Subject: Quadcopter frames for the training colleges

We run the national vocational training agency. We are preparing a supply tender for 2,000 quadcopter frame kits a year, each with a protective dome and a roll and tilt camera gimbal. Colleges use them to teach students to build and fly survey craft.

Students fit the motors, propellers, speed controllers, flight controller, battery and camera. Those come from other suppliers, so these interfaces are fixed:
- Motors: up to 35 mm across, 16 x 19 or 19 x 25 mm hole patterns, M3, 12 N of thrust each.
- Propellers: up to 330 mm, with at least 50 mm between tips.
- Flight controller: 30.5 or 45 mm hole square, 40 mm high with its plugs, two standard servo pulse outputs on one three-pole JST PH socket. Its lights must show with the dome on.
- Battery: 0.4 kg, 50 mm wide, 11.1 V, XT60 plug, bursts of 60 A.
- Camera: 0.2 kg, up to 110 mm wide, 1/4-20 screw.

The gimbal's drives and the power wiring belong to the kit. The camera should roll 25 degrees and tilt 40 degrees each way, and see 90 degrees wide without the landing gear in view. A gimbal fault must not cut the flight controller's supply.

The craft flies outdoors in dry weather, from grass, at up to 2.4 kg. Beginners land hard: allow three times its weight, sometimes all on one side. Our lockers take 700 mm across and 330 mm high, without propellers. The kit should weigh no more than 1.1 kg.

The dome must come off without tools. A college technician must be able to change a broken arm or leg with hand tools, from spares.

This is a mid-priced product: it must last several classes, but we compare bids on price. The maker produces light metal and plastic goods. It can't cut fibre laminates, and assembles by hand.

# The design

**1. What the brief loads**

- Flight: 12 N up at each motor.
- Landing: 2.4 kg × 9.81 × 3 = 70 N, so 17.5 N a leg, or 35 N a leg when one side takes it all.
- Gimbal: 0.2 kg of camera, held against gravity at full roll and tilt.

**2. Span and layout**

Motors sit 585 mm apart across the hub, so neighbours are 585/√2 = 414 mm apart. Propellers of 330 mm leave 84 mm between tips, and the inner tips pass 127 mm from the centre, well outside the dome. Over the motor platforms the frame is 617 mm.

The arms form a plus. The camera hangs under the front arm and the battery under the rear one: about 0.4 kg of camera and gimbal at 107 mm against 0.4 kg of pack at 105 mm. An X layout would open the view upward. In the plus, though, the two rails that carry camera and battery hang from bolts that the front and rear arms need anyway.

**3. Arms that carry the wires**

Each arm is a 14 x 1 mm tube of 6061-T6. At the seat's end, 217 mm from the motor, thrust gives 12 × 217 / 124 mm³ = 21 MPa. Strength doesn't decide the size; stiffness does. The tip rises 0.7 mm, where a 10 x 1 mm tube would rise 2 mm. The 12 mm bore takes the motor leads.

**4. A hub that doesn't rely on plastic**

Two 2 mm aluminium plates sandwich four moulded nylon seats. Bolts that squeezed the nylon would lose tension as it creeps, so sixteen M3 bolts draw the plates onto 22 mm aluminium sleeves. A rubber strip under each tube presses it against the upper plate with an estimated 270 N. Thrust tries to lever the tube down about the plate's rim: 12 × 215 / 30 = 86 N at the strip, so the tube stays seated. A peg at the root and two short pins in the mount keep the motor upright, and leave the bore open.

**5. Legs as the landing spring**

Four 5 mm glass-fibre struts splay 30 degrees to skids 337 mm apart. A strut sees 17.5 × 103 / 12.3 mm³ = 147 MPa, and 293 on one side. An aluminium rod of that size would then be past its 276 MPa yield and stay bent; pultruded glass fibre springs back. As it bends, the skid slides outward and the lever grows. At a modulus of 40 GPa and without friction it reaches 125 mm, or 152 on one side, so the strut sees 178 MPa, or 433. The legs then give 15 mm, or 42 on one side. The rod is bought cut to length, so the maker needn't cut laminate.

The struts are pinched in die-cast sockets. At the foot they are glued into ASA tees, as are the skids.

The skids are 195 mm long, so their tips end 7 mm behind the tilt axis. At 25 degrees of roll and 40 of tilt the nearer tip lies 84 mm aside of the lens and 82 mm ahead, 46 degrees to the side; a 325 mm skid would come within 34, and into the picture. Both ends are alike, so one spare set fits either side. The price is a shorter stand: with its weight no higher than the arms, 228 mm up, the craft tips forward beyond arctan(98 / 228) = 23 degrees.

**6. Gimbal: bearings carry, servos push**

Brushless gimbal motors would need their own controller and sensor. Servos take the flight controller's pulses directly. With the camera hung on the servo's spline, every landing would load its output shaft. So each axis has two flanged ball bearings, and the servo works a ball link.

- Roll: the camera at tray level asks 1.96 N × 0.105 m × sin 30° = 0.10 N m, and about 0.1 kg of yoke and tray adds 0.04. A mini servo of 0.5 N m stall, used at a third, gives 0.17 × 20/16 = 0.21 N m. The micro servo would give 0.06 × 20/11 = 0.11, which is too little.
- Tilt: the axis lies 29 mm above the tray, near the camera's middle. With the mass 25 mm off the axis it asks 0.05 N m; the micro servo gives 0.06 × 13/11 = 0.07.

Travel is 30 degrees in roll and 45 in tilt, with metal stops 2 degrees beyond.

The yoke could be one bent strip, but the bends' scatter would misalign pivots 138 mm apart. Flat legs are staked to a flat bar instead, on a mandrel through both bearing seats. The short roll bracket is bent, then reamed in line; its rear bearing slides, with 0.6 mm of room.

**7. Rails in rubber**

Two 6 mm square tubes run through elastomer grommets under the hub, which soften vibration on its way to the camera. The gimbal's carrier and the battery plate press on the grommets from either end, so the rails can't slide.

**8. Dome and controller**

The controller sits on a clear polycarbonate deck with 48 mm of height above it. The smoke polycarbonate dome rests on the four arms, and two rubber rings pull it down. Screws would need a tool.

**9. Power**

A four-layer board under the hub takes the XT60 plug and feeds the four speed controllers. A fused 5 V, 3 A converter supplies only the servos, which draw 1.4 + 0.8 = 2.2 A at stall. Copper, converter and fuses are still to be drawn. The flight controller is fed by the speed controllers, so a gimbal fault can't cut its supply. The tilt lead runs up the yoke leg and crosses the roll axis with slack. The controller's lead passes up through the hub.

**Making, at 2,000 kits a year**

- Plates, yoke legs, cheeks and brackets: laser-cut aluminium, 6061-T6 where flat and 5052-H32 where bent or peened. No tool to pay for.
- Motor mounts, their caps and leg sockets: die-cast A380, at 8,000 each a year, with 3 degrees of draft on mounts and caps; critical holes are drilled afterwards.
- Dome, arm seats, tees, caps and grommets: injection moulded.
- Tubes and rails: sawn and drilled in jigs. Spacers: turned. Deck: cut with a steel-rule die.
- Distribution board: FR4, ordered from a printed-circuit maker, since this maker can't cut laminate.
- Bought: servos, bearings, ball links, struts, skids, sleeves, fasteners, fused XT60 lead.

**Assembly and service**

1. Fit board standoffs, leg sockets and dome hooks to the lower plate.
2. Add seats, sleeves and rubber strips; lay in the arms with their mounts; close with the upper plate.
3. Bolt on the rail hangers, push in the front grommets, and fit the deck and legs.
4. Stake yoke and tray, bond the bearings, and build the gimbal on the rails.
5. Slide the rails in from the front; add the rear grommets, battery plate and board.
6. Lower the dome and hook its rings.

To change an arm, slacken all sixteen hub bolts about three turns: the tube must rise 1.4 mm off its peg. A side's legs come off as one glued set, at two pinch screws.

**Check against the brief**

- Size: met, 617 mm across against 700 and 309 mm high against 330.
- Mass: not shown yet. The pieces' volumes and catalogue masses add up to 992 g; an estimated 60 g for the fused lead, the servos' leads and the board's small parts makes 1.05 kg, against 1.1; to be weighed once those parts are chosen, as only 48 g are left.
- Motors: met, both patterns and 36 mm of room for 35. Propellers: met, 84 mm against 50. Controller: met, 48 mm of height for 40, both hole squares and a PH plug. Lights through the smoke dome: to be tested in sunlight.
- Camera: met. There is almost 130 mm between the cheeks, for 110, and a slot for its screw. Higher up, the tilt servo's body leaves only 55 mm on its side, so a tall camera of full width must sit a few millimetres toward the other leg, along that slot.
- Roll and tilt: met, 30 and 45 degrees against 25 and 40; holding torque to be tested.
- View: not shown for every camera. With roll level the skids stay more than 70 degrees to each side at any tilt, and at 25 degrees of roll and 40 of tilt the nearer one stays 46 degrees to the side, against the 45 that the picture takes. That assumes a lens at the middle of the tilt axis; a few millimetres nearer the skid, the tip shows. The lens's place must be agreed, or the skids shortened. The front propeller shows from just under 30 degrees above the horizon.
- Landing: struts met by calculation, 433 MPa on one side against some 600 for pultruded rod, but for a single landing; fatigue at the sockets' pinch must be worked out. The lower plate is estimated at 220 MPa on one side, against a yield of 276; plate, sockets and glued tees are to be tested. So is a landing with forward speed, which can tip the craft over its short skids: if they catch, √(2 × 9.81 × 0.02) × 248 / 228 = 0.7 m/s is enough. Their length must be settled against the view.
- Battery: width met, 55 mm between the strap slots for 50; mass met, as a hard landing puts 12 × 58 / (2 × 28.9 mm³) = 12 MPa on the rails. At 60 A the plug is at its rating; heating to be tested.
- Gimbal fault: met in plan, by separate supplies; the converter's fuse, which keeps a short off the battery rail, is still to be drawn. Tool-free dome: met, the rings unhook by hand. Arm and leg changes: met, three turns give 1.5 mm for the 1.4, and two screws free the legs. Maker's limits: met, laminate is bought.
- Lasting several classes: to be tested.
- Price: not costed; to be done before the bid.

Trade-offs; the second and third stay open:
- The servos aren't sealed, so this is a dry-weather craft.
- The gimbal clears flat ground by 48 mm when level but only 27 mm at full roll, so the pilot must level it before landing. A hard landing takes 15 of those 27 mm. When one side takes it all and gives 42 mm, the middle, where the gimbal hangs lowest, comes down by half, 21 mm. The 6 mm left are too few for rough grass, so the flight controller must be set to level the gimbal. Struts of 202 mm would leave only 7 mm at full roll, which a hard landing uses up.
- The motor supply has no fuse, since a blown one would stop all four motors in flight. A student's wiring mistake could then start a fire, so the kit needs a fused XT60 lead for power-up at the bench. It isn't in the model yet; its rating is to be worked out and tested, and it adds to the price. The agency must be asked whether it accepts unfused flight.
- The servo headers aren't keyed; 5 V lies on the middle pin, so a reversed plug does no harm.

design.py (build123d, millimetres) builds the pieces and their assembly, and ends with product, the parts list, where each made piece names the folder of its shop programs. Its other words: bodies: what moves as one, the first standing still; joins: how the copies of a body hold; joints: a tree, each at 0 in the pose drawn; stops: copies that meet at the end of a range; loops: pins that close a linkage; springs: their two ends; cables: drawn only; order: each copy with the way it comes from, and how far; show: about six seconds of the product at work; in_place: wound, tied or threaded where it sits; carries: the load of its use; yearly: how many are made in a year; spec: the ratings, loads, sizes and flows of such a product; drives: what moves each axis; tools: tool points with their payload. Part 1 of 2:

FILE: design.py
"""Quadcopter frame with a ribbed dome, skids and a roll and tilt camera gimbal. The front arm points to -Y.

The frame is a kit: its owner fits motors, propellers, speed controllers, flight controller, the battery with its strap and the camera with its screw.
"""

from math import acos, atan2, cos, degrees, hypot, radians, sin, sqrt, tan
from types import SimpleNamespace

from build123d import *


# Holes and sheet
INCH = 25.4
M2, M3, M5 = 2, 3, 5
M3_CLEAR, M5_CLEAR = 3.4, 5.5
PIN_D = 2
SHEET = 2
HUB_SHEET = 1.5  # hooks and hangers
HUB_PLATE_T = 2  # the hub plates take the moments of legs and arms
BEND_R = 2
LEAD_IN = 0.4

# Arms
SPAN = 585
MOTOR_R = SPAN / 2
ARM_Z = 228
ARM_D = 14
ARM_WALL = 1
ARM_L = 240
ARM_ROOT = 25
ARM_ANGLES = (0, 90, 180, 270)
DIAGONALS = (45, 135, 225, 315)

# Motor mount and its cap, from the motor's axis and the arm's axis
MOUNT_W = 32
MOUNT_UNDER, PLATFORM_TOP, EAR_TOP = -1, 2, 5
SADDLE_R, CAP_R = 9.5, 10
SADDLE_L = 18
MOUNT_FRONT = ARM_ROOT + ARM_L - MOTOR_R  # where the tube ends
MOUNT_BACK = MOUNT_FRONT - SADDLE_L
RAMP_FROM, RAMP_TO = -25.5, -11
LEAD_WINDOW_W, LEAD_WINDOW_TO = 10, -16.5
CLAMP_SCREWS = [(-34.5, -12), (-34.5, 12)]
MOUNT_PIN_X, MOUNT_PIN_Z = -40.5, 1
MOUNT_PIN_Y, MOUNT_PIN_L = 10.8, 10  # a pin from each side ends at the tube's bore, which stays clear for the motor leads
MOTOR_CENTRE_D, MOTOR_HOLE_D, MOTOR_SINK_D = 8, 3.2, 4.2
MOTOR_SINK = (MOTOR_SINK_D - MOTOR_HOLE_D) / 2
MOTOR_ROOM_D = 36  # the ramps stay clear of a 35 mm motor
MOTOR_PITCHES = ((16, 135), (25, 135), (19, 45))  # standard 16 x 19 and 19 x 25 motor patterns: pitch, direction
MOTOR_HOLES = [(s * p / 2 * cos(radians(a)), s * p / 2 * sin(radians(a))) for p, a in MOTOR_PITCHES for s in (-1, 1)]
CLAMP_GAP = 0.5  # left open, so that the screws squeeze the tube
CAP_T = 4
MOUNT_EDGE_R = 0.8
CAST_DRAFT = 3

# Hub
LOWER_Z, LOWER_D = 211, 156
LOWER_TOP = LOWER_Z + HUB_PLATE_T
UPPER_Z, UPPER_D = ARM_Z + ARM_D / 2, 154
UPPER_TOP = UPPER_Z + HUB_PLATE_T
LOWER_OPENING_D = 47
UPPER_OPENING_D = 54
LOWER_WINDOW = [(46, 16), (66, 16), (59, 31), (46, 31)]
LOWER_WINDOW_R = 4  # well rounded beside the leg sockets
UPPER_WINDOW, UPPER_WINDOW_R = [(33, 19), (65, 19), (58, 36), (50, 36)], 2
UPPER_NOTCH = [(66, -7), (80, -16), (80, 16), (66, 7)]
UPPER_SLOT_X, UPPER_SLOT_L, UPPER_SLOT_W = 64, 18, 3
UPPER_SMALL_HOLES = [(x, y) for x in (55, 72) for y in (-10, 10)]
OUTER_BOLT_R, BOLT_ASIDE = 62, 11
INNER_BOLT_R = 40
OUTER_BOLTS, INNER_BOLTS = [[(r, -BOLT_ASIDE), (r, BOLT_ASIDE)] for r in (OUTER_BOLT_R, INNER_BOLT_R)]
SEAT_BOLTS = OUTER_BOLTS + INNER_BOLTS
SLEEVE_D, SLEEVE_BORE, SLEEVE_L = 4.5, 3.2, UPPER_Z - LOWER_TOP  # the bolts draw both plates onto metal sleeves
DECK_W, DECK_H, DECK_POST_R = 74, 20, 45  # deck for the flight controller; a key passes it to the inner bolts
DECK_PATTERNS = (30.5, 45)  # standard flight controller hole squares
DECK_OPENING_D, DECK_CORNER_R = 18, 5

# Arm seat, from the hub's centre and the arm's axis
SEAT_FROM, SEAT_TO = 12, 75.5
SEAT_WALL = 2
SEAT_TOP = UPPER_Z - ARM_Z  # level with the tube's crown, so that the upper plate lies flat
SEAT_FOOT = LOWER_TOP - ARM_Z
SEAT_FLANGE_W, SEAT_NOSE_W = 30, 20
SEAT_COLLAR_R = 11
SEAT_POST_D = 7.6
SEAT_PLAY = 0.1
SEAT_LEAD_W = 10  # way for the motor leads
SEAT_PEG_X, SEAT_PEG_D, SEAT_PEG_PLAY = 30, 4, 0.04  # stands in a reamed hole of the tube's wall, and keeps the motor upright
CUSHION_X, CUSHION, CUSHION_SQUEEZE = 47, (26, 6, 2), 0.5  # a rubber strip presses the tube against the upper plate with about 270 N
CUSHION_FLOOR = CUSHION_SQUEEZE - CUSHION[2] - ARM_D / 2
CUSHION_ROOM = 0.3
MOULD_DRAFT, SHUT_DRAFT, PIN_DRAFT = 1, 3, 0.5

# Dome, from the middle of its rim
DOME_Z = 209
DOME_R, DOME_CENTRE = 80, 29
DOME_WALL = 1.4
DOME_DRAFT = 3
CROWN_R, CROWN_RIM_W = 38.5, 3
CROWN_TOP, CROWN_SINK = 100.3, 0.9
GATE_PAD_D = 4  # the sprue stands on this pad in the crown
RING_FIRST, RING_PITCH, RING_COUNT, RING_H = 14, 4, 12, 0.6  # latitudes in degrees
RIB_COUNT, RIB_W, RIB_H, RIB_FROM = 8, 4.5, 1.1, 12
PEG_R, PEG_D, PEG_H = 73.8, 9, 3.4
ARM_SLOT_W = ARM_D + 0.4
LOOP_ANGLES = (-45, 135)
LOOP_CORD = 2
HOOK_BOLT_R = 72
HOOK_NECK_W, HOOK_NECK_TO = 9.6, 83.6
HOOK_HEAD_W, HOOK_HEAD_L = 13, 2.6

# Landing gear
TRACK = 337
SKID_D, SKID_L = 6, 195  # the tips end behind the tilt axis, out of the camera's view
SKID_WALL = 1
STRUT_D, STRUT_L = 5, 225
STRUT_Y = 37
SPLAY = 30
TEE_L, TEE_D, TEE_COLLAR_D, COLLAR_L = 32, 10, 13, 5
STEM_L, STEM_D, STEM_COLLAR_D = 27, 9, 12
STRUT_FOOT = 5  # from the skid's axis to the strut's end
GLUE_GAP = 0.1
TEE_BLEND_R = 1
SKID_Z = TEE_COLLAR_D / 2
SKID_CAP_L, SKID_CAP_COLLAR_L = 19, 6
CAP_END = 2.5  # floor of the push-on caps
CAP_GRIP = 0.4  # they stretch by this much
LEG_L = (LOWER_Z - SKID_Z) / cos(radians(SPLAY))
SOCKET_X = TRACK / 2 - LEG_L * sin(radians(SPLAY))
SOCKET_W, SOCKET_L = 9, 30
SOCKET_BORE = 5.02  # reamed: the strut slips in, and the pinch screw grips it with the slit still open
SOCKET_FLOOR = LEG_L - STRUT_FOOT - STRUT_L
SOCKET_FOOT_L, SOCKET_FOOT_T = 20.5, 5
SOCKET_SCREWS = (-16.5, -8.5)
PINCH_ALONG, PINCH_ASIDE, PINCH_EAR_R = 26, -6.2, 4
SLIT_W, SLIT_SAW_D, SLIT_ALONG, SLIT_ASIDE = 1, 32, 22, -17  # where the saw's centre stops

# Rails, carrier and battery plate
RAIL_W, RAIL_EDGE_R = 6, 0.5
RAIL_WALL = 1
RAIL_X, RAIL_Z = 20.5, 195.5
RAIL_FRONT, RAIL_L = -155, 330
RAIL_TOP, RAIL_UNDER = RAIL_Z + RAIL_W / 2, RAIL_Z - RAIL_W / 2
CARRIER_BOLTS = (-134, -68)
BATTERY_BOLTS = (86, 152)
RAIL_SPARE_HOLES, SPARE_D = (-110, 132), 2.5
RAIL_HOLE_D = 3.2
RAIL_CAP_D, RAIL_CAP_L = 10, 17
CARRIER_Z = RAIL_UNDER - SHEET
HANGER_Y, HANGER_BACK, HANGER_RELIEF = 47, 34, 44
HANGER_EAR_W, HANGER_EAR_R = 14, 3
GROMMET_HOLE, GROMMET_HOLE_R, GROMMET_L = 9, 1.5, 7.5  # a square elastomer bush, which grips the rail on all four flats
GROMMET_FLANGE_W, GROMMET_FLANGE_T, GROMMET_GRIP = 12, 4, 0.2
GROMMET_FACE = HANGER_Y + HUB_SHEET + GROMMET_FLANGE_T
PLATE_END = GROMMET_FACE - 0.3  # carrier and battery plate press on the grommets' flanges, so that the rails can't slide
CARRIER_TAIL = [(17, -63), (17, -PLATE_END), (RAIL_X + RAIL_W / 2, -PLATE_END)]  # under the rail
CARRIER_SIDE = [*CARRIER_TAIL, (25, -63), (25, -74), (29, -78), (29, -139), (15, -139), (15, -153)]
CARRIER_WINDOW_Y, CARRIER_WINDOW = -83, (26, 18)
CARRIER_SLOT_Y, CARRIER_SLOT = -145, (21, 7)
BATTERY_SIDE = [(25, 159), (25, 143), (36, 139), (36, PLATE_END)]
STRAP_X, STRAP_Y, STRAP_SLOT = 29, 105, (22, 3)
BATTERY_HOLES = [(x, y) for x in (-STRAP_X, STRAP_X) for y in (72, 128)]
BATTERY_SINK_D = 6
BATTERY_WINDOW_Y, BATTERY_WINDOW = 95, (26, 50)
PAD_PLACES, PAD = (64, 134), (50, 12, 8)  # squeezed to half, the foam still keeps the pack 2 mm off hanger and screw heads

# Gimbal axes
GIMBAL_Y = -107
ROLL_Z, TILT_Z = 158, 82
ROLL_RANGE, TILT_RANGE = 30, 45  # each way from level
ROLL_STOP, TILT_STOP = ROLL_RANGE + 2, TILT_RANGE + 2  # metal meets metal here, well before a link lies straight
TILT_POSE = -12

# Standard inch bearing SFR2-5ZZEE: its inner ring stands proud on both sides, and needs no washers
BEARING_BORE, BEARING_D, BEARING_W, BEARING_INNER_W = INCH / 8, 5 * INCH / 16, 9 * INCH / 64, 11 * INCH / 64
BEARING_FLANGE_D, BEARING_FLANGE_T, BEARING_INNER_D = 23 * INCH / 64, INCH / 32, 4.4
BEARING_PROUD = (BEARING_INNER_W - BEARING_W) / 2
BEARING_SEAT_D = 7.96  # reamed: the outer rings slip in and are bonded, but for the rear roll bearing's, which slides

# Roll bracket and pivot block, from the roll axis under the bracket's middle
YOKE_W = 25
BLOCK_L, BLOCK_T = 46, 6
PIVOT_THREAD_L, LEVER_HOLE_DEPTH = 10, 7
BAR_SCREWS = (-8, 8)
BRACKET_T = 3
ROLL_FLOAT = 0.6  # room behind the rear bearing's flange, for the scatter of the bends
BRACKET_IN = YOKE_W / 2 + BEARING_PROUD + BEARING_FLANGE_T + ROLL_FLOAT / 2
BRACKET_Y = GIMBAL_Y + ROLL_FLOAT / 2
BRACKET_TOP = CARRIER_Z - ROLL_Z
BRACKET_NEAR, BRACKET_FAR = 13, -15
BRACKET_FAR_REAR = -6.5
BRACKET_NOSE_R, BRACKET_KNEE = 7, 8
BRACKET_PIN_X, BRACKET_PIN_L = -8, 5
BRACKET_SPARE_X = 8.5

# Yoke; the legs are drawn from the tilt axis
LEG_X = 69
LEG_H = 84
BAR_Z = ROLL_Z + BLOCK_T / 2
TAB_W, TAB_PLAY = 18, 0.2
STAKE_LAP, STAKE_H = 0.5, 0.5  # a tab is peened until it fills its slot, on a fixture with a mandrel through both pivots
STOP_EAR_W, STOP_EAR_TO = 5, 17  # two ears of the top bar meet the edges of the bracket's rear wall
STOP_PIN_R, STOP_PIN_L, STOP_NOTCH_R = 8.5, 6, 7  # a pin in each cheek swings in a notch of the leg's nose
LEG_NOSE_R = 10
LEG_BULGE = (15.5, 20)
LEG_WINDOW = [(-6.5, 71), (-4, 49), (4, 49), (6.5, 71)]
BAY_Z, BAY_BACK = 29.5, 7
BAY_HOLE_ROWS = (0, -7.5)

# Tray and cheeks, from the tilt axis
CHEEK_OUT = LEG_X - BEARING_FLANGE_T - BEARING_PROUD  # the legs spring by 5 N a millimetre, and so take up the scatter
CHEEK_T = 3  # one diameter of thread for the pivot screws
CHEEK_IN = CHEEK_OUT - CHEEK_T
CHEEK_HEAD_R, CHEEK_WAIST, CHEEK_FOOT_W, CHEEK_H = 9, (5.5, -16), 26, 34
CRANK_DROP, CHEEK_SPARE_DROP = 20, 25.5
TRAY_DROP = 29
TRAY_FRONT, TRAY_BACK, TRAY_SHOULDER = -19, 40, (30, 35)
CAMERA_SLOT_W = 6.6  # for a 1/4-20 camera screw
CAMERA_SLOT_L, CROSS_SLOT_X, CROSS_SLOT_TO = 114, 9, 34
TRAY_HOLE_D, TRAY_PITCH = 2.5, 5.3
TRAY_GRIDS = [((-19, 15), 4, 4), ((24.5, 15), 4, 4), ((-44, 12.5), 3, 2), ((0, -11), 12, 1), ((0, 6.6), 1, 1)]
TRAY_BIG_D, TRAY_BIG_PITCH, TRAY_BIG_Y = 5.5, 8.7, 22

# Tilt crank and its spacers
CRANK_X, CRANK_R, CRANK_W = 78.5, 13, 7
SPACER_D, STUD_D = 5.5, 4

# Servos, from the output and the underside of the ears; N m at stall, degrees a second and amperes at 5 V.
# A micro servo tilts from the near leg's bay, and a mini servo rolls from under the carrier
MICRO = SimpleNamespace(length=22.8, width=12.2, up=6.8, down=15.9, ears=32.3, holes=27.8, mid=-5.3, horn=11, stall=0.18, speed=600, amps=0.8)
MINI = SimpleNamespace(length=29, width=13, up=5.3, down=20.7, ears=40, holes=35, mid=-8, horn=16, stall=0.5, speed=430, amps=1.4)
SERVO_EAR_T, SERVO_PLAY = 2.5, 0.5
SERVO_BOSS_D, SERVO_BOSS_H, SERVO_COVER_D = 11.6, 4, 5.6
SPLINE_D, SPLINE_TEETH, SPLINE_H, SPLINE_THREAD_L = 4.8, 21, 3, 5
HORN_T, HORN_TOP, HORN_FLOOR, HORN_SINK_D = 2, 15, 1.2, 4.2

# Ball links and the places of the servos
BALL_D, BALL_CENTRE, BALL_H = 4.8, 3, 4.5
LINK_EYE_D, LINK_T = 7, 2.5
ROLL_LEVER, ROLL_LINK_L, TILT_LINK_L = 20, 17, 35
ROLL_LINK_Y = GIMBAL_Y + YOKE_W / 2 + BALL_CENTRE
ROLL_SERVO = (-7, ROLL_LINK_Y + BALL_CENTRE + HORN_TOP, ROLL_Z + ROLL_LINK_L)
TILT_SERVO = (LEG_X + SHEET, GIMBAL_Y, TILT_Z + BAY_Z - MICRO.mid)
TILT_LINK_X = TILT_SERVO[0] + HORN_TOP + BALL_CENTRE
STUD_L = TILT_LINK_X - BALL_CENTRE - CRANK_X - SHEET
FINGER_W, FINGER_BELOW, STRIP_W = 6.5, 4, 10  # servo bracket

# Clips for the flat leads: two under the top bar, one under the servo bracket and one on the deck
CLIP_W, CLIP_L, CLIP_WALL, CLIP_ROOM = 9, 8, 1, 1.4
BAR_CLIPS, BAR_CLIP_Y = (56, 36), GIMBAL_Y + 6
FRAME_CLIP = (10, CARRIER_BOLTS[1])
DECK_CLIP_X, DECK_PLUG_X = 16, 33

# Distribution board under the hub and between the rails, with its parts facing down
BOARD_D, BOARD_W, BOARD_T = 70, 33, 1.6
BOARD_POST_X, BOARD_POST_Y = 12, 27.5
BOARD_POST_D, BOARD_POST_L = 4.2, 6  # standard M3 self-clinching standoff
BOARD_Z = LOWER_TOP - BOARD_POST_L - BOARD_T
BOARD_HOLE_D, HEADER_HOLE_D = 3.2, 1
HEADERS = [(-4, -25), (4, -25)]  # roll and tilt servo
HEADER_PITCH, HEADER_PIN, HEADER_OUT, HEADER_TAIL = 2.54, 0.64, 6, 3  # standard 0.1 inch header
ESC_PAD_X, ESC_PAD_ROWS, ESC_HOLE_D = 11.8, (6, 0, -6, -12), 2.15  # plus and minus in turn, under the lower plate's opening
BATTERY_VOLTS, BATTERY_AMPS = 11.1, 60
PLUG_L, CONTACT_GRIP = 14, 0.04
XT60_L, XT60_W, XT60_H, XT60_PITCH, XT60_HOLE_D = 15.5, 8.1, 16, 7.2, 4.5  # standard XT60 battery plug
XT60_PINS = [(-XT60_PITCH / 2, 0), (XT60_PITCH / 2, 0)]
PH_L, PH_W, PH_H, PH_PITCH, PH_PIN, PH_HOLE_D = 7.9, 4.5, 6, 2, 0.5, 0.75  # standard JST PH socket of three poles, for the flight controller's pulses
PH_ASIDE, PH_WALL, PH_FLOOR, PH_KEY_W, PH_PLUG_L = 0.55, 0.5, 1.2, 3, 6.8
PH_Y = -15.2
PH_PINS = [(k * PH_PITCH, 0) for k in (-1, 0, 1)]

LOW = (Align.CENTER, Align.CENTER, Align.MIN)
HIGH = (Align.CENTER, Align.CENTER, Align.MAX)


def turned(points, angle):
    """Points of the XY plane, turned about the origin."""
    c, s = cos(radians(angle)), sin(radians(angle))
    return [(x * c - y * s, x * s + y * c) for x, y in points]


def round_hub(points, angles=ARM_ANGLES):
    """The same points at each arm."""
    return [p for a in angles for p in turned(points, a)]


def both_sides(side):
    """A symmetric outline from its +X half."""
    return [*side, *[(-x, y) for x, y in reversed(side)]]


def rounded_polygon(points, radius):
    with BuildSketch() as outline:
        with BuildLine():
            Polyline(*points, close=True)
        make_face()
        fillet(outline.vertices(), radius)
    return outline.sketch


def u_section(radius, top, draft):
    """A half round about the origin whose sides rise to top and lean outward."""
    c, s = cos(radians(draft)), sin(radians(draft))
    wide = radius * c + (top + radius * s) * s / c
    with BuildSketch() as section:
        with BuildLine():
            ThreePointArc((-radius * c, -radius * s), (0, -radius), (radius * c, -radius * s))
            Polyline((radius * c, -radius * s), (wide, top), (-wide, top), (-radius * c, -radius * s))
        make_face()
    return section.sketch


def ear_holes(servo):
    return [servo.mid + s * servo.holes / 2 for s in (-1, 1)]


def lead_exit(servo):
    return servo.mid + servo.length / 2, 0, 4 - servo.down


def spline_top(servo):
    return servo.up + SERVO_BOSS_H + SPLINE_H


HANGER_BOLTS = round_hub(INNER_BOLTS, ARM_ANGLES[1::2])
HUB_BOLTS = round_hub(OUTER_BOLTS) + round_hub(INNER_BOLTS, ARM_ANGLES[::2])
DECK_POSTS = round_hub([(DECK_POST_R, 0)], DIAGONALS)
DECK_HOLES = DECK_POSTS + round_hub([(p / 2, p / 2) for p in DECK_PATTERNS])
HOOK_BOLTS = round_hub([(HOOK_BOLT_R, 0)], LOOP_ANGLES)
ESC_PADS = [(x, y) for x in (-ESC_PAD_X, ESC_PAD_X) for y in ESC_PAD_ROWS]
BOARD_BOLTS = round_hub([(-BOARD_POST_X, BOARD_POST_Y), (BOARD_POST_X, BOARD_POST_Y)], (0, 180))
SOCKET_BOLTS = round_hub([(SOCKET_X + x, y) for y in (-STRUT_Y, STRUT_Y) for x in SOCKET_SCREWS], (0, 180))
CARRIER_HOLES = [(x, y) for y in CARRIER_BOLTS for x in (-RAIL_X, RAIL_X)]
BATTERY_PLATE_HOLES = [(x, y) for y in BATTERY_BOLTS for x in (-RAIL_X, RAIL_X)]
BAY_HOLES = [(u, BAY_Z + s * MICRO.holes / 2) for u in BAY_HOLE_ROWS for s in (-1, 1)]


# Dome


def on_dome(latitude, rise=0):
    """Radius and height of a point on the dome's sphere, or rise above it."""
    return (DOME_R + rise) * cos(radians(latitude)), DOME_CENTRE + (DOME_R + rise) * sin(radians(latitude))


def skirt_radius(z, rise=0):
    r, top = on_dome(DOME_DRAFT, rise)
    return r + (top - z) * tan(radians(DOME_DRAFT))


def peg(diameter, rise):
    """An upright post on the dome's flank, with a top that follows the sphere."""
    with BuildPart() as post:
        with BuildSketch(Plane.XY.offset(DOME_CENTRE + 8)):
            with Locations((PEG_R, 0)):
                Circle(diameter / 2 + 0.3)
        extrude(amount=DOME_R / 2, taper=MOULD_DRAFT)
        with Locations(Location((0, 0, DOME_CENTRE), (0, 0, 90))):
            Sphere(DOME_R + rise, mode=Mode.INTERSECT)
    return post.part


def upright_rib():
    """A rib along a meridian, which runs out into the sphere at its lower end."""
    with BuildPart() as rib:
        with BuildSketch(Plane.XY.offset(DOME_CENTRE)):
            with BuildLine():
                Polyline((DOME_R - 0.5, -RIB_W / 2), (DOME_R + RIB_H, 1 - RIB_W / 2), (DOME_R + RIB_H, RIB_W / 2 - 1), (DOME_R - 0.5, RIB_W / 2), close=True)
            make_face()
        revolve(axis=Axis((0, 0, DOME_CENTRE), (0, -1, 0)), revolution_arc=degrees(acos(CROWN_R / DOME_R)) + 1)
        r, z = on_dome(RIB_FROM - 3, -0.2)
        with BuildSketch(Plane.XY.offset(z)):
            Rectangle(2 * r, 2 * r)
        extrude(amount=CROWN_TOP - 0.4 - z, taper=DOME_DRAFT, mode=Mode.INTERSECT)
    return rib.part


def dome_skin():
    """The dome's outside, as one solid."""
    crown = degrees(acos(CROWN_R / DOME_R))
    with BuildPart() as skin:
        with BuildSketch(Plane.XZ):
            with BuildLine():
                Polyline((0, CROWN_TOP), (0, 0), (skirt_radius(0), 0), on_dome(DOME_DRAFT))
                last = DOME_DRAFT
                for k in range(RING_COUNT):  # ring ribs, whose lower flanks keep their draft
                    ring = RING_FIRST + k * RING_PITCH
                    foot = ring - degrees(RING_H / tan(radians(min(ring - 5, 35))) / DOME_R)
                    ThreePointArc(on_dome(last), on_dome((last + foot) / 2), on_dome(foot))
                    last = ring + 1.5
                    Polyline(on_dome(foot), on_dome(ring, RING_H), on_dome(ring + 1, RING_H), on_dome(last))
                ThreePointArc(on_dome(last), on_dome((last + crown) / 2), on_dome(crown))
                face = CROWN_TOP - CROWN_SINK
                Polyline(on_dome(crown), (CROWN_R - 0.8, CROWN_TOP), (CROWN_R - CROWN_RIM_W + 0.8, CROWN_TOP), (CROWN_R - CROWN_RIM_W, face),
                         (GATE_PAD_D / 2 + 0.8, face), (GATE_PAD_D / 2, CROWN_TOP), (0, CROWN_TOP))
            make_face()
        revolve(axis=Axis.Z)
        rib, post = upright_rib(), peg(PEG_D, PEG_H)
        with PolarLocations(0, RIB_COUNT, start_angle=180 / RIB_COUNT):
            add(rib)
        with PolarLocations(0, len(LOOP_ANGLES), start_angle=LOOP_ANGLES[0]):
            add(post)
    return skin.part


def make_dome():
    ceiling = CROWN_TOP - CROWN_SINK - DOME_WALL
    top = 90 - degrees(acos((ceiling - DOME_CENTRE) / (DOME_R - DOME_WALL)))
    skin, hollow = dome_skin(), peg(PEG_D - 2 * DOME_WALL, PEG_H - DOME_WALL)
    with BuildPart() as dome:
        add(skin)
        with BuildSketch(Plane.XZ):
            with BuildLine():
                Polyline(on_dome(top, -DOME_WALL), (0, ceiling), (0, 0), (skirt_radius(0, -DOME_WALL), 0), on_dome(DOME_DRAFT, -DOME_WALL))
                ThreePointArc(on_dome(DOME_DRAFT, -DOME_WALL), on_dome(top / 2, -DOME_WALL), on_dome(top, -DOME_WALL))
            make_face()
        revolve(axis=Axis.Z, mode=Mode.SUBTRACT)
        with PolarLocations(0, len(LOOP_ANGLES), start_angle=LOOP_ANGLES[0]):
            add(hollow, mode=Mode.SUBTRACT)
        slot_z = ARM_Z - DOME_Z + (ARM_D - ARM_SLOT_W) / 2  # the slots' tops rest on the arms
        slot = u_section(ARM_SLOT_W / 2, slot_z + 1, DOME_DRAFT)
        for angle in ARM_ANGLES[:2]:
            with BuildSketch(Plane.YZ.rotated((0, 0, angle))):
                with Locations(Location((0, slot_z), 180)):
                    add(slot)
            extrude(amount=DOME_R + 5, both=True, mode=Mode.SUBTRACT)
        with BuildSketch(Plane.YZ.rotated((0, 0, LOOP_ANGLES[0]))):  # notches over the hooks
            Trapezoid(HOOK_NECK_W + 1.2, LOWER_TOP + HUB_SHEET + 0.5 - DOME_Z, 90 - SHUT_DRAFT, align=(Align.CENTER, Align.MIN))
        extrude(amount=DOME_R + 5, both=True, mode=Mode.SUBTRACT)
    return dome.part


def make_dome_loop():
    """An O-ring, stretched from a peg of the dome down its flank and under a hook."""
    cord = LOOP_CORD / 2
    half, lie = PEG_D / 2 + cord - 0.1, DOME_R + RING_H + cord - 0.1
    side = []
    for angle in (30, 60, 90):  # round the peg
        x, y = PEG_R - half * cos(radians(angle)), half * sin(radians(angle))
        side.append((x, y, DOME_CENTRE + sqrt(lie**2 - x**2 - y**2)))
    wide, under = HOOK_NECK_W / 2 + cord, LOWER_TOP - DOME_Z - cord + 0.1
    for latitude in (17, 10, 2):
        r, z = on_dome(latitude, lie - DOME_R)
        side.append((sqrt(r**2 - wide**2), wide, z))
    out = HOOK_NECK_TO - cord
    side += [(skirt_radius(20) + cord + 0.1, wide, 20), (out - 0.3, wide, 11), (out, wide, under + 3.5), (out, wide - 0.7, under + 0.7), (out, wide - 3, under)]
    top = (PEG_R - half, 0, DOME_CENTRE + sqrt(lie**2 - (PEG_R - half) ** 2))
    with BuildPart() as loop:
        with BuildLine():
            path = Spline(top, *side, (out, 0, under), tangents=((0, 1, 0), (0, -1, 0)), tangent_scalars=(1, 1))
        with BuildSketch(Plane(top, z_dir=(0, 1, 0))):
            Circle(cord)
        sweep(path=path)
        mirror(about=Plane.XZ)
    return loop.part


def make_dome_hook():
    neck = HOOK_NECK_TO - HOOK_BOLT_R
    with BuildPart() as hook:
        with BuildSketch():
            Circle(HOOK_NECK_W / 2)
            Rectangle(neck + 1, HOOK_NECK_W, align=(Align.MIN, Align.CENTER))
            with Locations((neck + HOOK_HEAD_L / 2, 0)):
                RectangleRounded(HOOK_HEAD_L, HOOK_HEAD_W, 0.8)
            Circle(M3_CLEAR / 2, mode=Mode.SUBTRACT)
        extrude(amount=HUB_SHEET)
    return hook.part


# Hub


def window_pair(points, radius):
    """A window to each side of an arm."""
    window = rounded_polygon(points, radius)
    with BuildSketch() as pair:
        add(window)
        mirror(about=Plane.XZ)
    return pair.sketch


def make_lower_plate():
    windows = window_pair(LOWER_WINDOW, LOWER_WINDOW_R)
    with BuildPart() as plate:
        with BuildSketch():
            Circle(LOWER_D / 2)
            Circle(LOWER_OPENING_D / 2, mode=Mode.SUBTRACT)
            with PolarLocations(0, len(ARM_ANGLES)):
                add(windows, mode=Mode.SUBTRACT)
            with Locations(*HUB_BOLTS, *HANGER_BOLTS, *SOCKET_BOLTS, *round_hub([(HOOK_BOLT_R, 0)], DIAGONALS)):
                Circle(M3_CLEAR / 2, mode=Mode.SUBTRACT)
            with Locations(*BOARD_BOLTS):
                Circle(BOARD_POST_D / 2, mode=Mode.SUBTRACT)
        extrude(amount=HUB_PLATE_T)
    return plate.part


def make_upper_plate():
    windows, notch = window_pair(UPPER_WINDOW, UPPER_WINDOW_R), rounded_polygon(UPPER_NOTCH, 3)
    with BuildPart() as plate:
        with BuildSketch():
            Circle(UPPER_D / 2)
            Circle(UPPER_OPENING_D / 2, mode=Mode.SUBTRACT)
            with PolarLocations(0, len(ARM_ANGLES)):
                add(windows, mode=Mode.SUBTRACT)
            with PolarLocations(0, len(DIAGONALS), start_angle=DIAGONALS[0]):
                add(notch, mode=Mode.SUBTRACT)
            with PolarLocations(UPPER_SLOT_X, len(ARM_ANGLES)):
                SlotOverall(UPPER_SLOT_L, UPPER_SLOT_W, mode=Mode.SUBTRACT)
            with Locations(*HUB_BOLTS, *HANGER_BOLTS, *DECK_POSTS):
                Circle(M3_CLEAR / 2, mode=Mode.SUBTRACT)
            with Locations(*round_hub(UPPER_SMALL_HOLES)):
                Circle(PIN_D / 2, mode=Mode.SUBTRACT)
        extrude(amount=HUB_PLATE_T)
    return plate.part


def make_deck():
    with BuildPart() as deck:
        with BuildSketch():
            RectangleRounded(DECK_W, DECK_W, DECK_CORNER_R)
            Circle(DECK_OPENING_D / 2, mode=Mode.SUBTRACT)
            with Locations(*DECK_HOLES):
                Circle(M3_CLEAR / 2, mode=Mode.SUBTRACT)
        extrude(amount=SHEET)
    return deck.part


def arm_seat_skin():
    """The seat's outside: cradle, keel, collar, top flange and four posts."""
    cradle = u_section(ARM_D / 2 + SEAT_WALL, SEAT_TOP, MOULD_DRAFT)
    collar = u_section(SEAT_COLLAR_R, SEAT_TOP, MOULD_DRAFT)
    nose = (SEAT_FLANGE_W - SEAT_NOSE_W) / 2
    plan = [(SEAT_FROM, SEAT_NOSE_W / 2), (SEAT_FROM + nose, SEAT_FLANGE_W / 2), (SEAT_TO, SEAT_FLANGE_W / 2)]
    lean = (SEAT_TOP - SEAT_FOOT) * tan(radians(SHUT_DRAFT))
    with BuildPart() as skin:
        with BuildSketch(Plane.YZ.offset(SEAT_FROM)):
            add(cradle)
        extrude(amount=SEAT_TO - SEAT_FROM)
        with BuildSketch(Plane.XY.offset(CUSHION_FLOOR - SEAT_WALL)):
            with Locations((CUSHION_X, 0)):
                RectangleRounded(*[size + 2 * (CUSHION_ROOM + SEAT_WALL) for size in CUSHION[:2]], SEAT_WALL)
        extrude(amount=2 * SEAT_WALL, taper=-SHUT_DRAFT)
        with BuildPart():
            with BuildSketch(Plane.YZ.offset(SEAT_TO)):
                add(collar)
            extrude(amount=-2 * SEAT_WALL)
            split(bisect_by=Plane((SEAT_TO - SEAT_WALL - 1.2, 0, SEAT_TOP), z_dir=(1, 0, tan(radians(MOULD_DRAFT)))))
        with BuildSketch(Plane.XY.offset(SEAT_TOP)):
            Polygon(*[(x, -y) for x, y in plan], *reversed(plan), align=None)
        extrude(amount=-SEAT_WALL)
        with BuildSketch(Plane.XZ):  # both ends lean in
            Polygon((SEAT_FROM, SEAT_TOP), (SEAT_FROM + lean, SEAT_FOOT), (SEAT_TO - lean, SEAT_FOOT), (SEAT_TO, SEAT_TOP), align=None)
        extrude(amount=SEAT_FLANGE_W, both=True, mode=Mode.INTERSECT)
        high = SEAT_TOP - SEAT_WALL / 2 - SEAT_FOOT
        with Locations(*[(x, y, SEAT_FOOT) for x, y in SEAT_BOLTS]):
            Cone(SEAT_POST_D / 2 - high * tan(radians(MOULD_DRAFT)), SEAT_POST_D / 2, high, align=LOW)
    return skin.part


def make_arm_seat():
    bore = ARM_D + SEAT_PLAY
    skin = arm_seat_skin()
    bed = u_section(bore / 2, SEAT_TOP + 1, MOULD_DRAFT)
    way = u_section(SEAT_LEAD_W / 2, SEAT_TOP + 1, SHUT_DRAFT)
    stop, lean = ARM_ROOT - 0.5, tan(radians(MOULD_DRAFT)) * bore
    peg_r, sleeve_r = (SEAT_PEG_D - SEAT_PEG_PLAY) / 2, (SLEEVE_D + SEAT_PLAY) / 2
    with BuildPart() as seat:
        add(skin)
        with BuildPart(mode=Mode.SUBTRACT):  # the tube's bed, and the hollow behind its stop
            with BuildSketch(Plane.YZ):
                with Locations((0, -SEAT_PLAY / 2)):
                    add(bed)
            extrude(amount=SEAT_TO + 1)
            with BuildSketch(Plane.XZ):
                Polygon((stop - SEAT_WALL - lean, -bore), (stop + lean, -bore), (stop - lean, bore), (stop - SEAT_WALL + lean, bore), align=None)
            extrude(amount=bore, both=True, mode=Mode.SUBTRACT)
        with BuildSketch(Plane.YZ):
            add(way)
        extrude(amount=ARM_ROOT, mode=Mode.SUBTRACT)
        with BuildSketch(Plane.XY.offset(CUSHION_FLOOR)):  # pocket for the cushion
            with Locations((CUSHION_X, 0)):
                RectangleRounded(*[size + 2 * CUSHION_ROOM for size in CUSHION[:2]], 0.5)
        extrude(amount=2 * CUSHION[2], taper=-MOULD_DRAFT, mode=Mode.SUBTRACT)
        with Locations((SEAT_PEG_X, 0, ARM_WALL - ARM_D / 2)):
            Cylinder(peg_r, SEAT_WALL, align=HIGH)
            Cone(peg_r, peg_r - LEAD_IN, LEAD_IN, align=LOW)
        with Locations(*[(x, y, SEAT_FOOT) for x, y in SEAT_BOLTS]):
            Cone(sleeve_r, sleeve_r + SLEEVE_L * tan(radians(PIN_DRAFT)), SLEEVE_L, align=LOW, mode=Mode.SUBTRACT)
    return seat.part


# Arms


def make_arm_tube():
    with BuildPart() as tube:
        with BuildSketch(Plane.YZ):
            Circle(ARM_D / 2)
            Circle(ARM_D / 2 - ARM_WALL, mode=Mode.SUBTRACT)
        extrude(amount=ARM_L)
        chamfer(tube.edges().filter_by(GeomType.CIRCLE).sort_by(SortBy.RADIUS)[:2], LEAD_IN)  # both mouths stay open for the motor leads
        with Locations((SEAT_PEG_X - ARM_ROOT, 0, 0)):
            Cylinder(SEAT_PEG_D / 2, ARM_D, align=HIGH, mode=Mode.SUBTRACT)
        with Locations((MOTOR_R + MOUNT_PIN_X - ARM_ROOT, 0, MOUNT_PIN_Z)):
            Cylinder(PIN_D / 2, ARM_D + 2, rotation=(90, 0, 0), mode=Mode.SUBTRACT)
    return tube.part


def motor_mount_skin():
    """The mount's outside: a round-nosed platform, two ramped ears and the saddle over the tube."""
    half, nose = MOUNT_W / 2, MOUNT_W / 2 + 1
    with BuildPart() as skin:
        with BuildSketch(Plane.XZ):
            with BuildLine():
                Polyline((MOUNT_BACK, MOUNT_UNDER), (nose, MOUNT_UNDER), (nose, PLATFORM_TOP), (RAMP_TO, PLATFORM_TOP), (RAMP_FROM, EAR_TOP), (MOUNT_BACK, EAR_TOP), close=True)
            make_face()
        extrude(amount=nose, both=True)
        with BuildSketch(Plane.YZ.offset(MOUNT_BACK)):
            Circle(SADDLE_R)
        extrude(amount=SADDLE_L)
        with BuildSketch(Plane.XY.offset(MOUNT_UNDER)):
            Circle(half)
            Rectangle(-MOUNT_BACK, MOUNT_W, align=(Align.MAX, Align.CENTER))
        extrude(amount=SADDLE_R + 2, taper=CAST_DRAFT, mode=Mode.INTERSECT)
        rim = [e for e in skin.edges() if e.bounding_box().min.Z > PLATFORM_TOP - 0.01 and max(e.center().X, abs(e.center().Y)) > half - 1]
        fillet(rim, MOUNT_EDGE_R)
        with BuildSketch(Plane.XY.offset(PLATFORM_TOP)):  # trough between the ramps
            with Locations((MOUNT_FRONT - 0.5, 0)):
                RectangleRounded(-MOUNT_FRONT, 2 * SADDLE_R + 1, 1, align=(Align.MIN, Align.CENTER))
        extrude(amount=SADDLE_R, taper=-CAST_DRAFT, mode=Mode.SUBTRACT)
        with BuildSketch(Plane.XY.offset(PLATFORM_TOP)):
            Circle(MOTOR_ROOM_D / 2)
        extrude(amount=SADDLE_R, taper=-CAST_DRAFT, mode=Mode.SUBTRACT)
        with Locations(*[(x, y, PLATFORM_TOP) for x, y in MOTOR_HOLES]):  # the motor holes' countersinks
            Cone(MOTOR_HOLE_D / 2, MOTOR_SINK_D / 2, MOTOR_SINK, align=HIGH, mode=Mode.SUBTRACT)
    return skin.part


def motor_mount_casting():
    skin, bed = motor_mount_skin(), u_section(ARM_D / 2, 1 - MOUNT_UNDER, CAST_DRAFT)
    with BuildPart() as casting:
        add(skin)
        with BuildSketch(Plane.YZ.offset(MOUNT_BACK - 1)):
            add(bed, rotation=180)
        extrude(amount=SADDLE_L + 1.2, mode=Mode.SUBTRACT)
        with BuildSketch(Plane.XY.offset(MOUNT_UNDER)):  # window for the motor leads
            with Locations((LEAD_WINDOW_TO, 0)):
                RectangleRounded(LEAD_WINDOW_TO - MOUNT_FRONT + 4, LEAD_WINDOW_W, 3.5, align=(Align.MAX, Align.CENTER))
        extrude(amount=PLATFORM_TOP - MOUNT_UNDER, taper=CAST_DRAFT, mode=Mode.SUBTRACT)
        with BuildSketch(Plane.XY.offset(PLATFORM_TOP)):
            Circle(MOTOR_CENTRE_D / 2)
        extrude(amount=MOUNT_UNDER - PLATFORM_TOP, taper=-CAST_DRAFT, mode=Mode.SUBTRACT)
        with BuildSketch(Plane.XY.offset(PLATFORM_TOP - MOTOR_SINK)):
            with Locations(*MOTOR_HOLES):
                Circle(MOTOR_HOLE_D / 2)
        extrude(amount=MOUNT_UNDER - PLATFORM_TOP, taper=-CAST_DRAFT, mode=Mode.SUBTRACT)
        with BuildSketch(Plane.XY.offset(EAR_TOP)):
            with Locations(*CLAMP_SCREWS):
                Circle(M3_CLEAR / 2)
        extrude(amount=MOUNT_UNDER - EAR_TOP, taper=-CAST_DRAFT, mode=Mode.SUBTRACT)
    return casting.part


def make_motor_mount():
    casting = motor_mount_casting()
    with BuildPart() as mount:
        add(casting)
        with Locations((MOUNT_PIN_X, 0, MOUNT_PIN_Z)):
            Cylinder(PIN_D / 2, MOUNT_W + 2, rotation=(90, 0, 0), mode=Mode.SUBTRACT)
    return mount.part


def mount_cap_skin():
    top = MOUNT_UNDER - CLAMP_GAP
    with BuildPart() as skin:
        with BuildSketch(Plane.YZ.offset(MOUNT_BACK)):
            Circle(CAP_R)
            with Locations((0, top - CAP_T / 2)):
                Rectangle(MOUNT_W + 2, CAP_T)
        extrude(amount=SADDLE_L)
        with BuildSketch(Plane.XY.offset(top)):
            with Locations((MOUNT_BACK + SADDLE_L / 2, 0)):
                RectangleRounded(SADDLE_L, MOUNT_W, 1.5)
        extrude(amount=-CAP_R, taper=CAST_DRAFT, mode=Mode.INTERSECT)
    return skin.part


def mount_cap_casting():
    skin = mount_cap_skin()
    with BuildPart() as casting:
        add(skin)
        with BuildSketch(Plane.YZ.offset(MOUNT_BACK - 1)):
            Circle(ARM_D / 2)
        extrude(amount=SADDLE_L + 2, mode=Mode.SUBTRACT)
    return casting.part


def make_mount_cap():
    casting = mount_cap_casting()
    with BuildPart() as cap:
        add(casting)
        with Locations(*CLAMP_SCREWS):
            Hole(M3 / 2)
    return cap.part


# Landing gear


def on_leg(along, aside=0):
    """X and Z of a point of the leg socket, from where the strut's axis meets the lower plate."""
    c, s = cos(radians(SPLAY)), sin(radians(SPLAY))
    return along * s + aside * c, aside * s - along * c


def socket_point(along, aside=0, y=0):
    x, z = on_leg(along, aside)
    return Vector(x, y, z)


STRUT_WAY = socket_point(1)
SOCKET_MOUTH = Plane(socket_point(SOCKET_L), x_dir=socket_point(0, 1), z_dir=-STRUT_WAY)


def leg_socket_skin():
    half = SOCKET_W / 2
    armpit = (SOCKET_FOOT_T - half * sin(radians(SPLAY))) / cos(radians(SPLAY))
    with BuildPart() as skin:
        with BuildSketch(Plane.XZ) as side:
            with BuildLine():
                Polyline(on_leg(0, half), on_leg(SOCKET_L, half), on_leg(SOCKET_L, PINCH_ASIDE), on_leg(PINCH_ALONG, -half), on_leg(armpit, -half),
                         (-SOCKET_FOOT_L, -SOCKET_FOOT_T), (-SOCKET_FOOT_L, on_leg(0, half)[1]), close=True)
            make_face()
            with Locations(on_leg(PINCH_ALONG, PINCH_ASIDE)):
                Circle(PINCH_EAR_R)
            fillet(side.vertices().sort_by_distance(on_leg(armpit, -half))[0], 3)
            fillet(side.vertices().sort_by_distance(on_leg(PINCH_ALONG - PINCH_EAR_R, -half))[0], 1.5)
        extrude(amount=half, both=True, taper=MOULD_DRAFT * 1.5)
        split(bisect_by=Plane.XY, keep=Keep.BOTTOM)
    return skin.part


def make_leg_socket():
    skin = leg_socket_skin()
    with BuildPart() as socket:
        add(skin)
        with BuildSketch(Plane.XZ):
            SlotCenterPoint(on_leg(SOCKET_L, SLIT_ASIDE), on_leg(SLIT_ALONG, SLIT_ASIDE), SLIT_SAW_D)
        extrude(amount=SLIT_W / 2, both=True, mode=Mode.SUBTRACT)
        with Locations(SOCKET_MOUTH.reverse()):
            CounterSinkHole(SOCKET_BORE / 2, SOCKET_BORE / 2 + LEAD_IN, SOCKET_L - SOCKET_FLOOR, counter_sink_angle=90)
        with Locations(*[(x, 0, 0) for x in SOCKET_SCREWS]):
            Hole(M3_CLEAR / 2, SOCKET_FOOT_T + 1)
        with Locations(Plane(socket_point(PINCH_ALONG, PINCH_ASIDE), z_dir=(0, 1, 0))):
            Cylinder(M3 / 2, SOCKET_W, align=LOW, mode=Mode.SUBTRACT)
            Cylinder(M3_CLEAR / 2, SOCKET_W, align=HIGH, mode=Mode.SUBTRACT)
    return socket.part


def collared(diameter, collar_d, length):
    """Half outline of a branch of the tee, with the collar at its mouth."""
    return [(diameter / 2, length - COLLAR_L - 0.3), (collar_d / 2, length - COLLAR_L), (collar_d / 2, length - 0.5), (collar_d / 2 - 0.5, length)]


def tee_skin():
    branch = collared(TEE_D, TEE_COLLAR_D, TEE_L / 2)
    with BuildPart() as skin:
        with BuildSketch():
            Polygon((0, -TEE_L / 2), *[(r, -y) for r, y in reversed(branch)], *branch, (0, TEE_L / 2), align=None)
        revolve(axis=Axis.Y)
        with BuildSketch(Plane.XZ):
            Polygon((0, 0), (STEM_D / 2, 0), *collared(STEM_D, STEM_COLLAR_D, STEM_L), (0, STEM_L), align=None)
        revolve(axis=Axis.Z)
        fillet(skin.edges().filter_by(GeomType.BSPLINE), TEE_BLEND_R)
    return skin.part


def make_tee():
    skin = tee_skin()
    with BuildPart() as tee:
        add(skin)
        with BuildSketch(Plane.XZ):
            Circle((SKID_D + GLUE_GAP) / 2)
        extrude(amount=TEE_L / 2, both=True, taper=-PIN_DRAFT, mode=Mode.SUBTRACT)
        with Locations(Plane.XZ.offset(TEE_L / 2), Plane.XZ.reverse().offset(TEE_L / 2)):
            CounterSinkHole(SKID_D / 2, SKID_D / 2 + 2 * LEAD_IN, 1)
        with BuildSketch(Plane.XY.offset(STRUT_FOOT)):
            Circle((STRUT_D + GLUE_GAP) / 2)
        extrude(amount=STEM_L - STRUT_FOOT, taper=-PIN_DRAFT, mode=Mode.SUBTRACT)
        with Locations((0, 0, STEM_L)):
            CounterSinkHole(STRUT_D / 2, STRUT_D / 2 + 2 * LEAD_IN, 1)
    return tee.part


def skid_cap_skin():
    with BuildPart() as skin:
        Cylinder(TEE_COLLAR_D / 2, SKID_CAP_COLLAR_L, align=LOW)
        Cone(TEE_D / 2 + 0.3, TEE_D / 2, SKID_CAP_L, align=LOW)
        fillet(skin.edges().sort_by(Axis.Z)[-1], 2)
    return skin.part


def make_skid_cap():
    skin = skid_cap_skin()
    with BuildPart() as cap:
        add(skin)
        with Locations(Plane.XY.reverse()):
            CounterSinkHole((SKID_D - CAP_GRIP) / 2, SKID_D / 2 + 0.5, SKID_CAP_L - CAP_END)
    return cap.part


# Rails and what they carry


def make_rail():
    with BuildPart() as rail:
        with BuildSketch(Plane.XZ.offset(-RAIL_FRONT)):
            RectangleRounded(RAIL_W, RAIL_W, RAIL_EDGE_R)
            Rectangle(RAIL_W - 2 * RAIL_WALL, RAIL_W - 2 * RAIL_WALL, mode=Mode.SUBTRACT)
        extrude(amount=-RAIL_L)
        with Locations(*[(0, y) for y in CARRIER_BOLTS + BATTERY_BOLTS]):
            Hole(RAIL_HOLE_D / 2)
        with Locations(*[(0, y) for y in RAIL_SPARE_HOLES]):
            Hole(SPARE_D / 2)
    return rail.part


def rail_cap_skin():
    with BuildPart() as skin:
        Cone(RAIL_CAP_D / 2 + 0.3, RAIL_CAP_D / 2, RAIL_CAP_L, align=LOW)
        fillet(skin.edges().sort_by(Axis.Z)[-1], 2.5)
    return skin.part


def make_rail_cap():
    skin = rail_cap_skin()
    with BuildPart() as cap:
        add(skin)
        with BuildSketch():
            RectangleRounded(RAIL_W - CAP_GRIP, RAIL_W - CAP_GRIP, RAIL_EDGE_R)
        extrude(amount=RAIL_CAP_L - CAP_END, mode=Mode.SUBTRACT)
    return cap.part


def angle_section(y_from, y_wall, z_to, thickness):
    """Sheet that runs under z = 0 from y_from, bends down, and hangs to z_to with its outer face at y_wall."""
    way = 1 if y_wall > y_from else -1
    corner, inner = (y_wall, 0), (y_wall - way * thickness, -thickness)
    with BuildSketch() as section:
        with BuildLine():
            Polyline((y_from, 0), corner, (y_wall, z_to), (inner[0], z_to), inner, (y_from, -thickness), close=True)
        make_face()
        fillet(section.vertices().sort_by_distance(corner)[0], BEND_R + thickness)
        fillet(section.vertices().sort_by_distance(inner)[0], BEND_R)
    return section.sketch


def make_rail_hanger():
    eye, half = RAIL_Z - LOWER_Z, HANGER_EAR_W / 2
    section = angle_section(HANGER_BACK, HANGER_Y + HUB_SHEET, eye - half, HUB_SHEET)
    with BuildPart() as hanger:
        with BuildSketch(Plane.YZ):
            add(section)
        extrude(amount=RAIL_X + half, both=True)
        with BuildSketch():  # relief between the ears
            with Locations((0, HANGER_RELIEF)):
                RectangleRounded(2 * (RAIL_X - half), HANGER_Y, 1, align=(Align.CENTER, Align.MIN))
            with Locations(*HANGER_BOLTS[:2]):
                Circle(M3_CLEAR / 2)
        extrude(amount=2 * eye, mode=Mode.SUBTRACT)
        fillet(hanger.edges().filter_by(Axis.Y).group_by(Axis.Z)[0], HANGER_EAR_R)
        with BuildSketch(Plane.XZ.offset(-HANGER_Y)):
            with Locations((-RAIL_X, eye), (RAIL_X, eye)):
                RectangleRounded(GROMMET_HOLE, GROMMET_HOLE, GROMMET_HOLE_R)
        extrude(amount=-HUB_SHEET, mode=Mode.SUBTRACT)
    return hanger.part


def grommet_skin():
    """The flange, and on it the spigot that goes into the hanger's ear."""
    spigot = GROMMET_HOLE + GROMMET_GRIP
    with BuildPart() as skin:
        with BuildSketch():
            RectangleRounded(GROMMET_FLANGE_W, GROMMET_FLANGE_W, HANGER_EAR_R)
        extrude(amount=GROMMET_FLANGE_T, taper=MOULD_DRAFT)
        with BuildSketch():
            RectangleRounded(spigot, spigot, GROMMET_HOLE_R)
        extrude(amount=GROMMET_L)
        chamfer(skin.edges().group_by(Axis.Z)[-1], LEAD_IN)
    return skin.part


def make_grommet():
    skin, bore = grommet_skin(), RAIL_W - GROMMET_GRIP
    with BuildPart() as grommet:
        add(skin)
        with BuildSketch():
            RectangleRounded(bore, bore, RAIL_EDGE_R)
        extrude(amount=GROMMET_L, mode=Mode.SUBTRACT)
        ends = grommet.faces().filter_by(Plane.XY).sort_by(Axis.Z)
        chamfer([*ends[0].inner_wires()[0].edges(), *ends[-1].inner_wires()[0].edges()], LEAD_IN)
    return grommet.part


def make_carrier():
    outline = rounded_polygon(both_sides(CARRIER_SIDE), 1.5)
    with BuildPart() as carrier:
        with BuildSketch():
            add(outline)
            with Locations((0, CARRIER_WINDOW_Y)):
                RectangleRounded(*CARRIER_WINDOW, 3, mode=Mode.SUBTRACT)
            with Locations((0, CARRIER_SLOT_Y)):
                RectangleRounded(*CARRIER_SLOT, 1.5, mode=Mode.SUBTRACT)
            with Locations(*CARRIER_HOLES):
                Circle(M3_CLEAR / 2, mode=Mode.SUBTRACT)
            with Locations((0, BRACKET_Y)):
                Circle(M5_CLEAR / 2, mode=Mode.SUBTRACT)
            with Locations((BRACKET_PIN_X, BRACKET_Y)):
                Circle(PIN_D / 2, mode=Mode.SUBTRACT)
        extrude(amount=SHEET)
    return carrier.part


def make_battery_plate():
    outline = rounded_polygon(both_sides(BATTERY_SIDE), 3)
    with BuildPart() as plate:
        with BuildSketch():
            add(outline)
            with Locations((0, BATTERY_WINDOW_Y)):
                RectangleRounded(*BATTERY_WINDOW, 4, mode=Mode.SUBTRACT)
            with Locations((-STRAP_X, STRAP_Y), (STRAP_X, STRAP_Y)):
                SlotOverall(*STRAP_SLOT, rotation=90, mode=Mode.SUBTRACT)
            with Locations(*BATTERY_PLATE_HOLES):
                Circle(M3_CLEAR / 2, mode=Mode.SUBTRACT)
        extrude(amount=SHEET)
        with Locations(*[(x, y, SHEET) for x, y in BATTERY_HOLES]):
            CounterSinkHole(M3_CLEAR / 2, BATTERY_SINK_D / 2, counter_sink_angle=90)
    return plate.part


# Gimbal


def bracket_wall(far):
    """Outline of a wall of the roll bracket, which narrows to the bearing."""
    knee = BRACKET_KNEE if far < BRACKET_FAR_REAR else -2
    points = [(far, BRACKET_TOP), (far, knee), (-BRACKET_NOSE_R + 2, -BRACKET_NOSE_R), (BRACKET_NOSE_R, -BRACKET_NOSE_R), (BRACKET_NEAR, 0), (BRACKET_NEAR, BRACKET_TOP)]
    with BuildSketch() as wall:
        Polygon(*points, align=None)
        fillet(wall.vertices().filter_by(lambda v: v.Y < BRACKET_TOP), 4)
    return wall.sketch

def make_roll_bracket():
    out, flat = BRACKET_IN + BRACKET_T, BRACKET_IN - BRACKET_T
    front, rear = bracket_wall(BRACKET_FAR), bracket_wall(BRACKET_FAR_REAR)
    with BuildPart() as bracket:
        with BuildSketch(Plane.YZ):
            with Locations((0, BRACKET_TOP)):
                RectangleRounded(2 * out, 4 * BRACKET_TOP, 2 * BRACKET_T, align=(Align.CENTER, Align.MAX))
            with Locations((0, BRACKET_TOP - BRACKET_T)):
                RectangleRounded(2 * BRACKET_IN, 3 * BRACKET_TOP, BRACKET_T, align=(Align.CENTER, Align.MAX), mode=Mode.SUBTRACT)
        extrude(amount=-BRACKET_FAR, both=True)
        with BuildPart(mode=Mode.INTERSECT):
            with BuildSketch(Plane.XZ.offset(out)):
                add(front)
            extrude(amount=-(out + flat - BRACKET_T))
            with BuildSketch(Plane.XZ.offset(-out)):  # the rear wall is narrower, to pass the roll link
                add(rear)
            extrude(amount=out)
        with Locations((0, 0, BRACKET_TOP)):
            Hole(M5_CLEAR / 2, BRACKET_T)
        with Locations((BRACKET_PIN_X, 0, BRACKET_TOP)):
            Hole(PIN_D / 2, BRACKET_T)
        with Locations(Plane.XZ.offset(out)):
            Hole(BEARING_SEAT_D / 2, BRACKET_T)
            with Locations((BRACKET_SPARE_X, 0)):
                Hole(PIN_D / 2, BRACKET_T)
        with Locations(Plane.XZ.reverse().offset(out)):
            Hole(BEARING_SEAT_D / 2, BRACKET_T)
    return bracket.part


FINGER_FACE = ROLL_SERVO[1] - SERVO_EAR_T - SHEET
FINGER_HOLE_Z = ROLL_SERVO[2] - CARRIER_Z
FINGER_HOLES = [ROLL_SERVO[0] + x for x in ear_holes(MINI)]


def make_servo_bracket():
    # A strip under the carrier's rear bolts, with two fingers bent down for the roll servo's ears
    back, middle, bay = CARRIER_BOLTS[1] + STRIP_W / 2, ROLL_SERVO[0] + MINI.mid, MINI.length + SERVO_PLAY
    section = angle_section(back, FINGER_FACE, FINGER_HOLE_Z - FINGER_BELOW, SHEET)
    far, near = middle - bay / 2 - FINGER_W, RAIL_X + STRIP_W / 2
    with BuildPart() as bracket:
        with BuildSketch(Plane.YZ.offset(far)):
            add(section)
        extrude(amount=near - far)
        with BuildSketch():
            with Locations((far, back)):
                Rectangle(near - far, STRIP_W, align=(Align.MIN, Align.MAX))
            with Locations(*[(middle + s * (bay + FINGER_W) / 2, back) for s in (-1, 1)]):
                Rectangle(FINGER_W, 2 * STRIP_W, align=(Align.CENTER, Align.MAX))
            with Locations(*CARRIER_HOLES[2:]):
                Circle(M3_CLEAR / 2, mode=Mode.SUBTRACT)
        extrude(amount=2 * FINGER_HOLE_Z, mode=Mode.INTERSECT)
        with Locations(*[Plane((x, FINGER_FACE, FINGER_HOLE_Z), z_dir=(0, -1, 0)) for x in FINGER_HOLES]):
            Hole(M2 / 2, SHEET)
    return bracket.part


def make_pivot_block():
    with BuildPart() as block:
        Box(BLOCK_L, YOKE_W, BLOCK_T)
        with Locations(Plane.XZ):
            Hole(M3 / 2)
        with Locations(Plane((-ROLL_LEVER, YOKE_W / 2, 0), z_dir=(0, 1, 0))):
            Hole(M2 / 2, LEVER_HOLE_DEPTH - 0.5)
        with Locations(*[(x, 0) for x in BAR_SCREWS]):
            Hole(M3 / 2)
    return block.part


def staked(plate, shoulder, wall, peened=True):
    """The plate with a tab through a wall at each end. The tabs are peened over; before that they are longer."""
    head_w, head_t = TAB_W + 2 * STAKE_LAP, SHEET + 2 * STAKE_LAP
    spare = head_w * head_t * STAKE_H / (TAB_W * SHEET)
    with BuildPart() as part:
        add(plate)
        for way in (-1, 1):
            with Locations(Plane((way * shoulder, 0, SHEET / 2), x_dir=(0, 1, 0), z_dir=(way, 0, 0))):
                Box(TAB_W, SHEET, wall if peened else wall + spare, align=LOW)
                if peened:
                    with Locations((0, 0, wall)):
                        Box(head_w, head_t, STAKE_H, align=LOW)
    return part.part


def make_top_bar(peened=True):
    c, s = cos(radians(ROLL_STOP)), sin(radians(ROLL_STOP))
    near, far = [(edge + (BLOCK_T / 2 + SHEET) * s) / c + STOP_EAR_W / 2 for edge in (BRACKET_NEAR, -BRACKET_FAR_REAR)]
    with BuildPart() as bar:
        with BuildSketch():
            Rectangle(2 * LEG_X, YOKE_W)
            with Locations((near, STOP_EAR_TO), (-far, STOP_EAR_TO)):
                RectangleRounded(STOP_EAR_W, STOP_EAR_TO, 0.5, align=(Align.CENTER, Align.MAX))
            with Locations(*[(x, 0) for x in BAR_SCREWS]):
                Circle(M3_CLEAR / 2, mode=Mode.SUBTRACT)
        extrude(amount=SHEET)
    return staked(bar.part, LEG_X, SHEET, peened)


def stop_notch():
    """What the stop pin sweeps in the leg's nose."""
    apex, reach = PIN_D / 2 / sin(radians(TILT_STOP)), 2 * LEG_NOSE_R
    with BuildSketch() as notch:
        with Locations((0, apex)):
            Polygon((0, 0), *[turned([(0, -reach)], s * TILT_STOP)[0] for s in (-1, 1)], align=None)
        Circle(STOP_NOTCH_R, mode=Mode.SUBTRACT)
    return notch.sketch


def make_yoke_leg():
    half, window, notch = YOKE_W / 2, rounded_polygon(LEG_WINDOW, 1.5), stop_notch()
    heel = turned([(LEG_NOSE_R, 0)], -30)[0]
    with BuildPart() as leg:
        with BuildSketch() as side:
            with BuildLine():
                Polyline((half, LEG_H - 12), (half, LEG_H), (-half, LEG_H), (-half, LEG_H - 12), (-LEG_NOSE_R - 1, BAY_Z + 15), (-LEG_NOSE_R - 1, BAY_Z - 15), (-LEG_NOSE_R, 0))
                ThreePointArc((-LEG_NOSE_R, 0), (0, -LEG_NOSE_R), heel)
                TangentArc(heel, LEG_BULGE, tangent=(1, 2))
                Line(LEG_BULGE, (half, LEG_H - 12))
            make_face()
            with Locations((BAY_BACK, BAY_Z)):
                RectangleRounded(YOKE_W, MICRO.length + SERVO_PLAY, 0.5, align=(Align.MAX, Align.CENTER), mode=Mode.SUBTRACT)
            fillet(side.vertices().group_by(Axis.Y)[-1], 2)
            add(window, mode=Mode.SUBTRACT)
            add(notch, mode=Mode.SUBTRACT)
            with Locations((0, BAR_Z + SHEET / 2 - TILT_Z)):
                Rectangle(TAB_W + TAB_PLAY, SHEET + TAB_PLAY, mode=Mode.SUBTRACT)
            with Locations(*BAY_HOLES):
                Circle(M2 / 2, mode=Mode.SUBTRACT)
        extrude(amount=SHEET)
        with Locations(Plane.XY.reverse()):
            CounterSinkHole(BEARING_SEAT_D / 2, BEARING_D / 2 + LEAD_IN / 2, counter_sink_angle=90)
    return leg.part
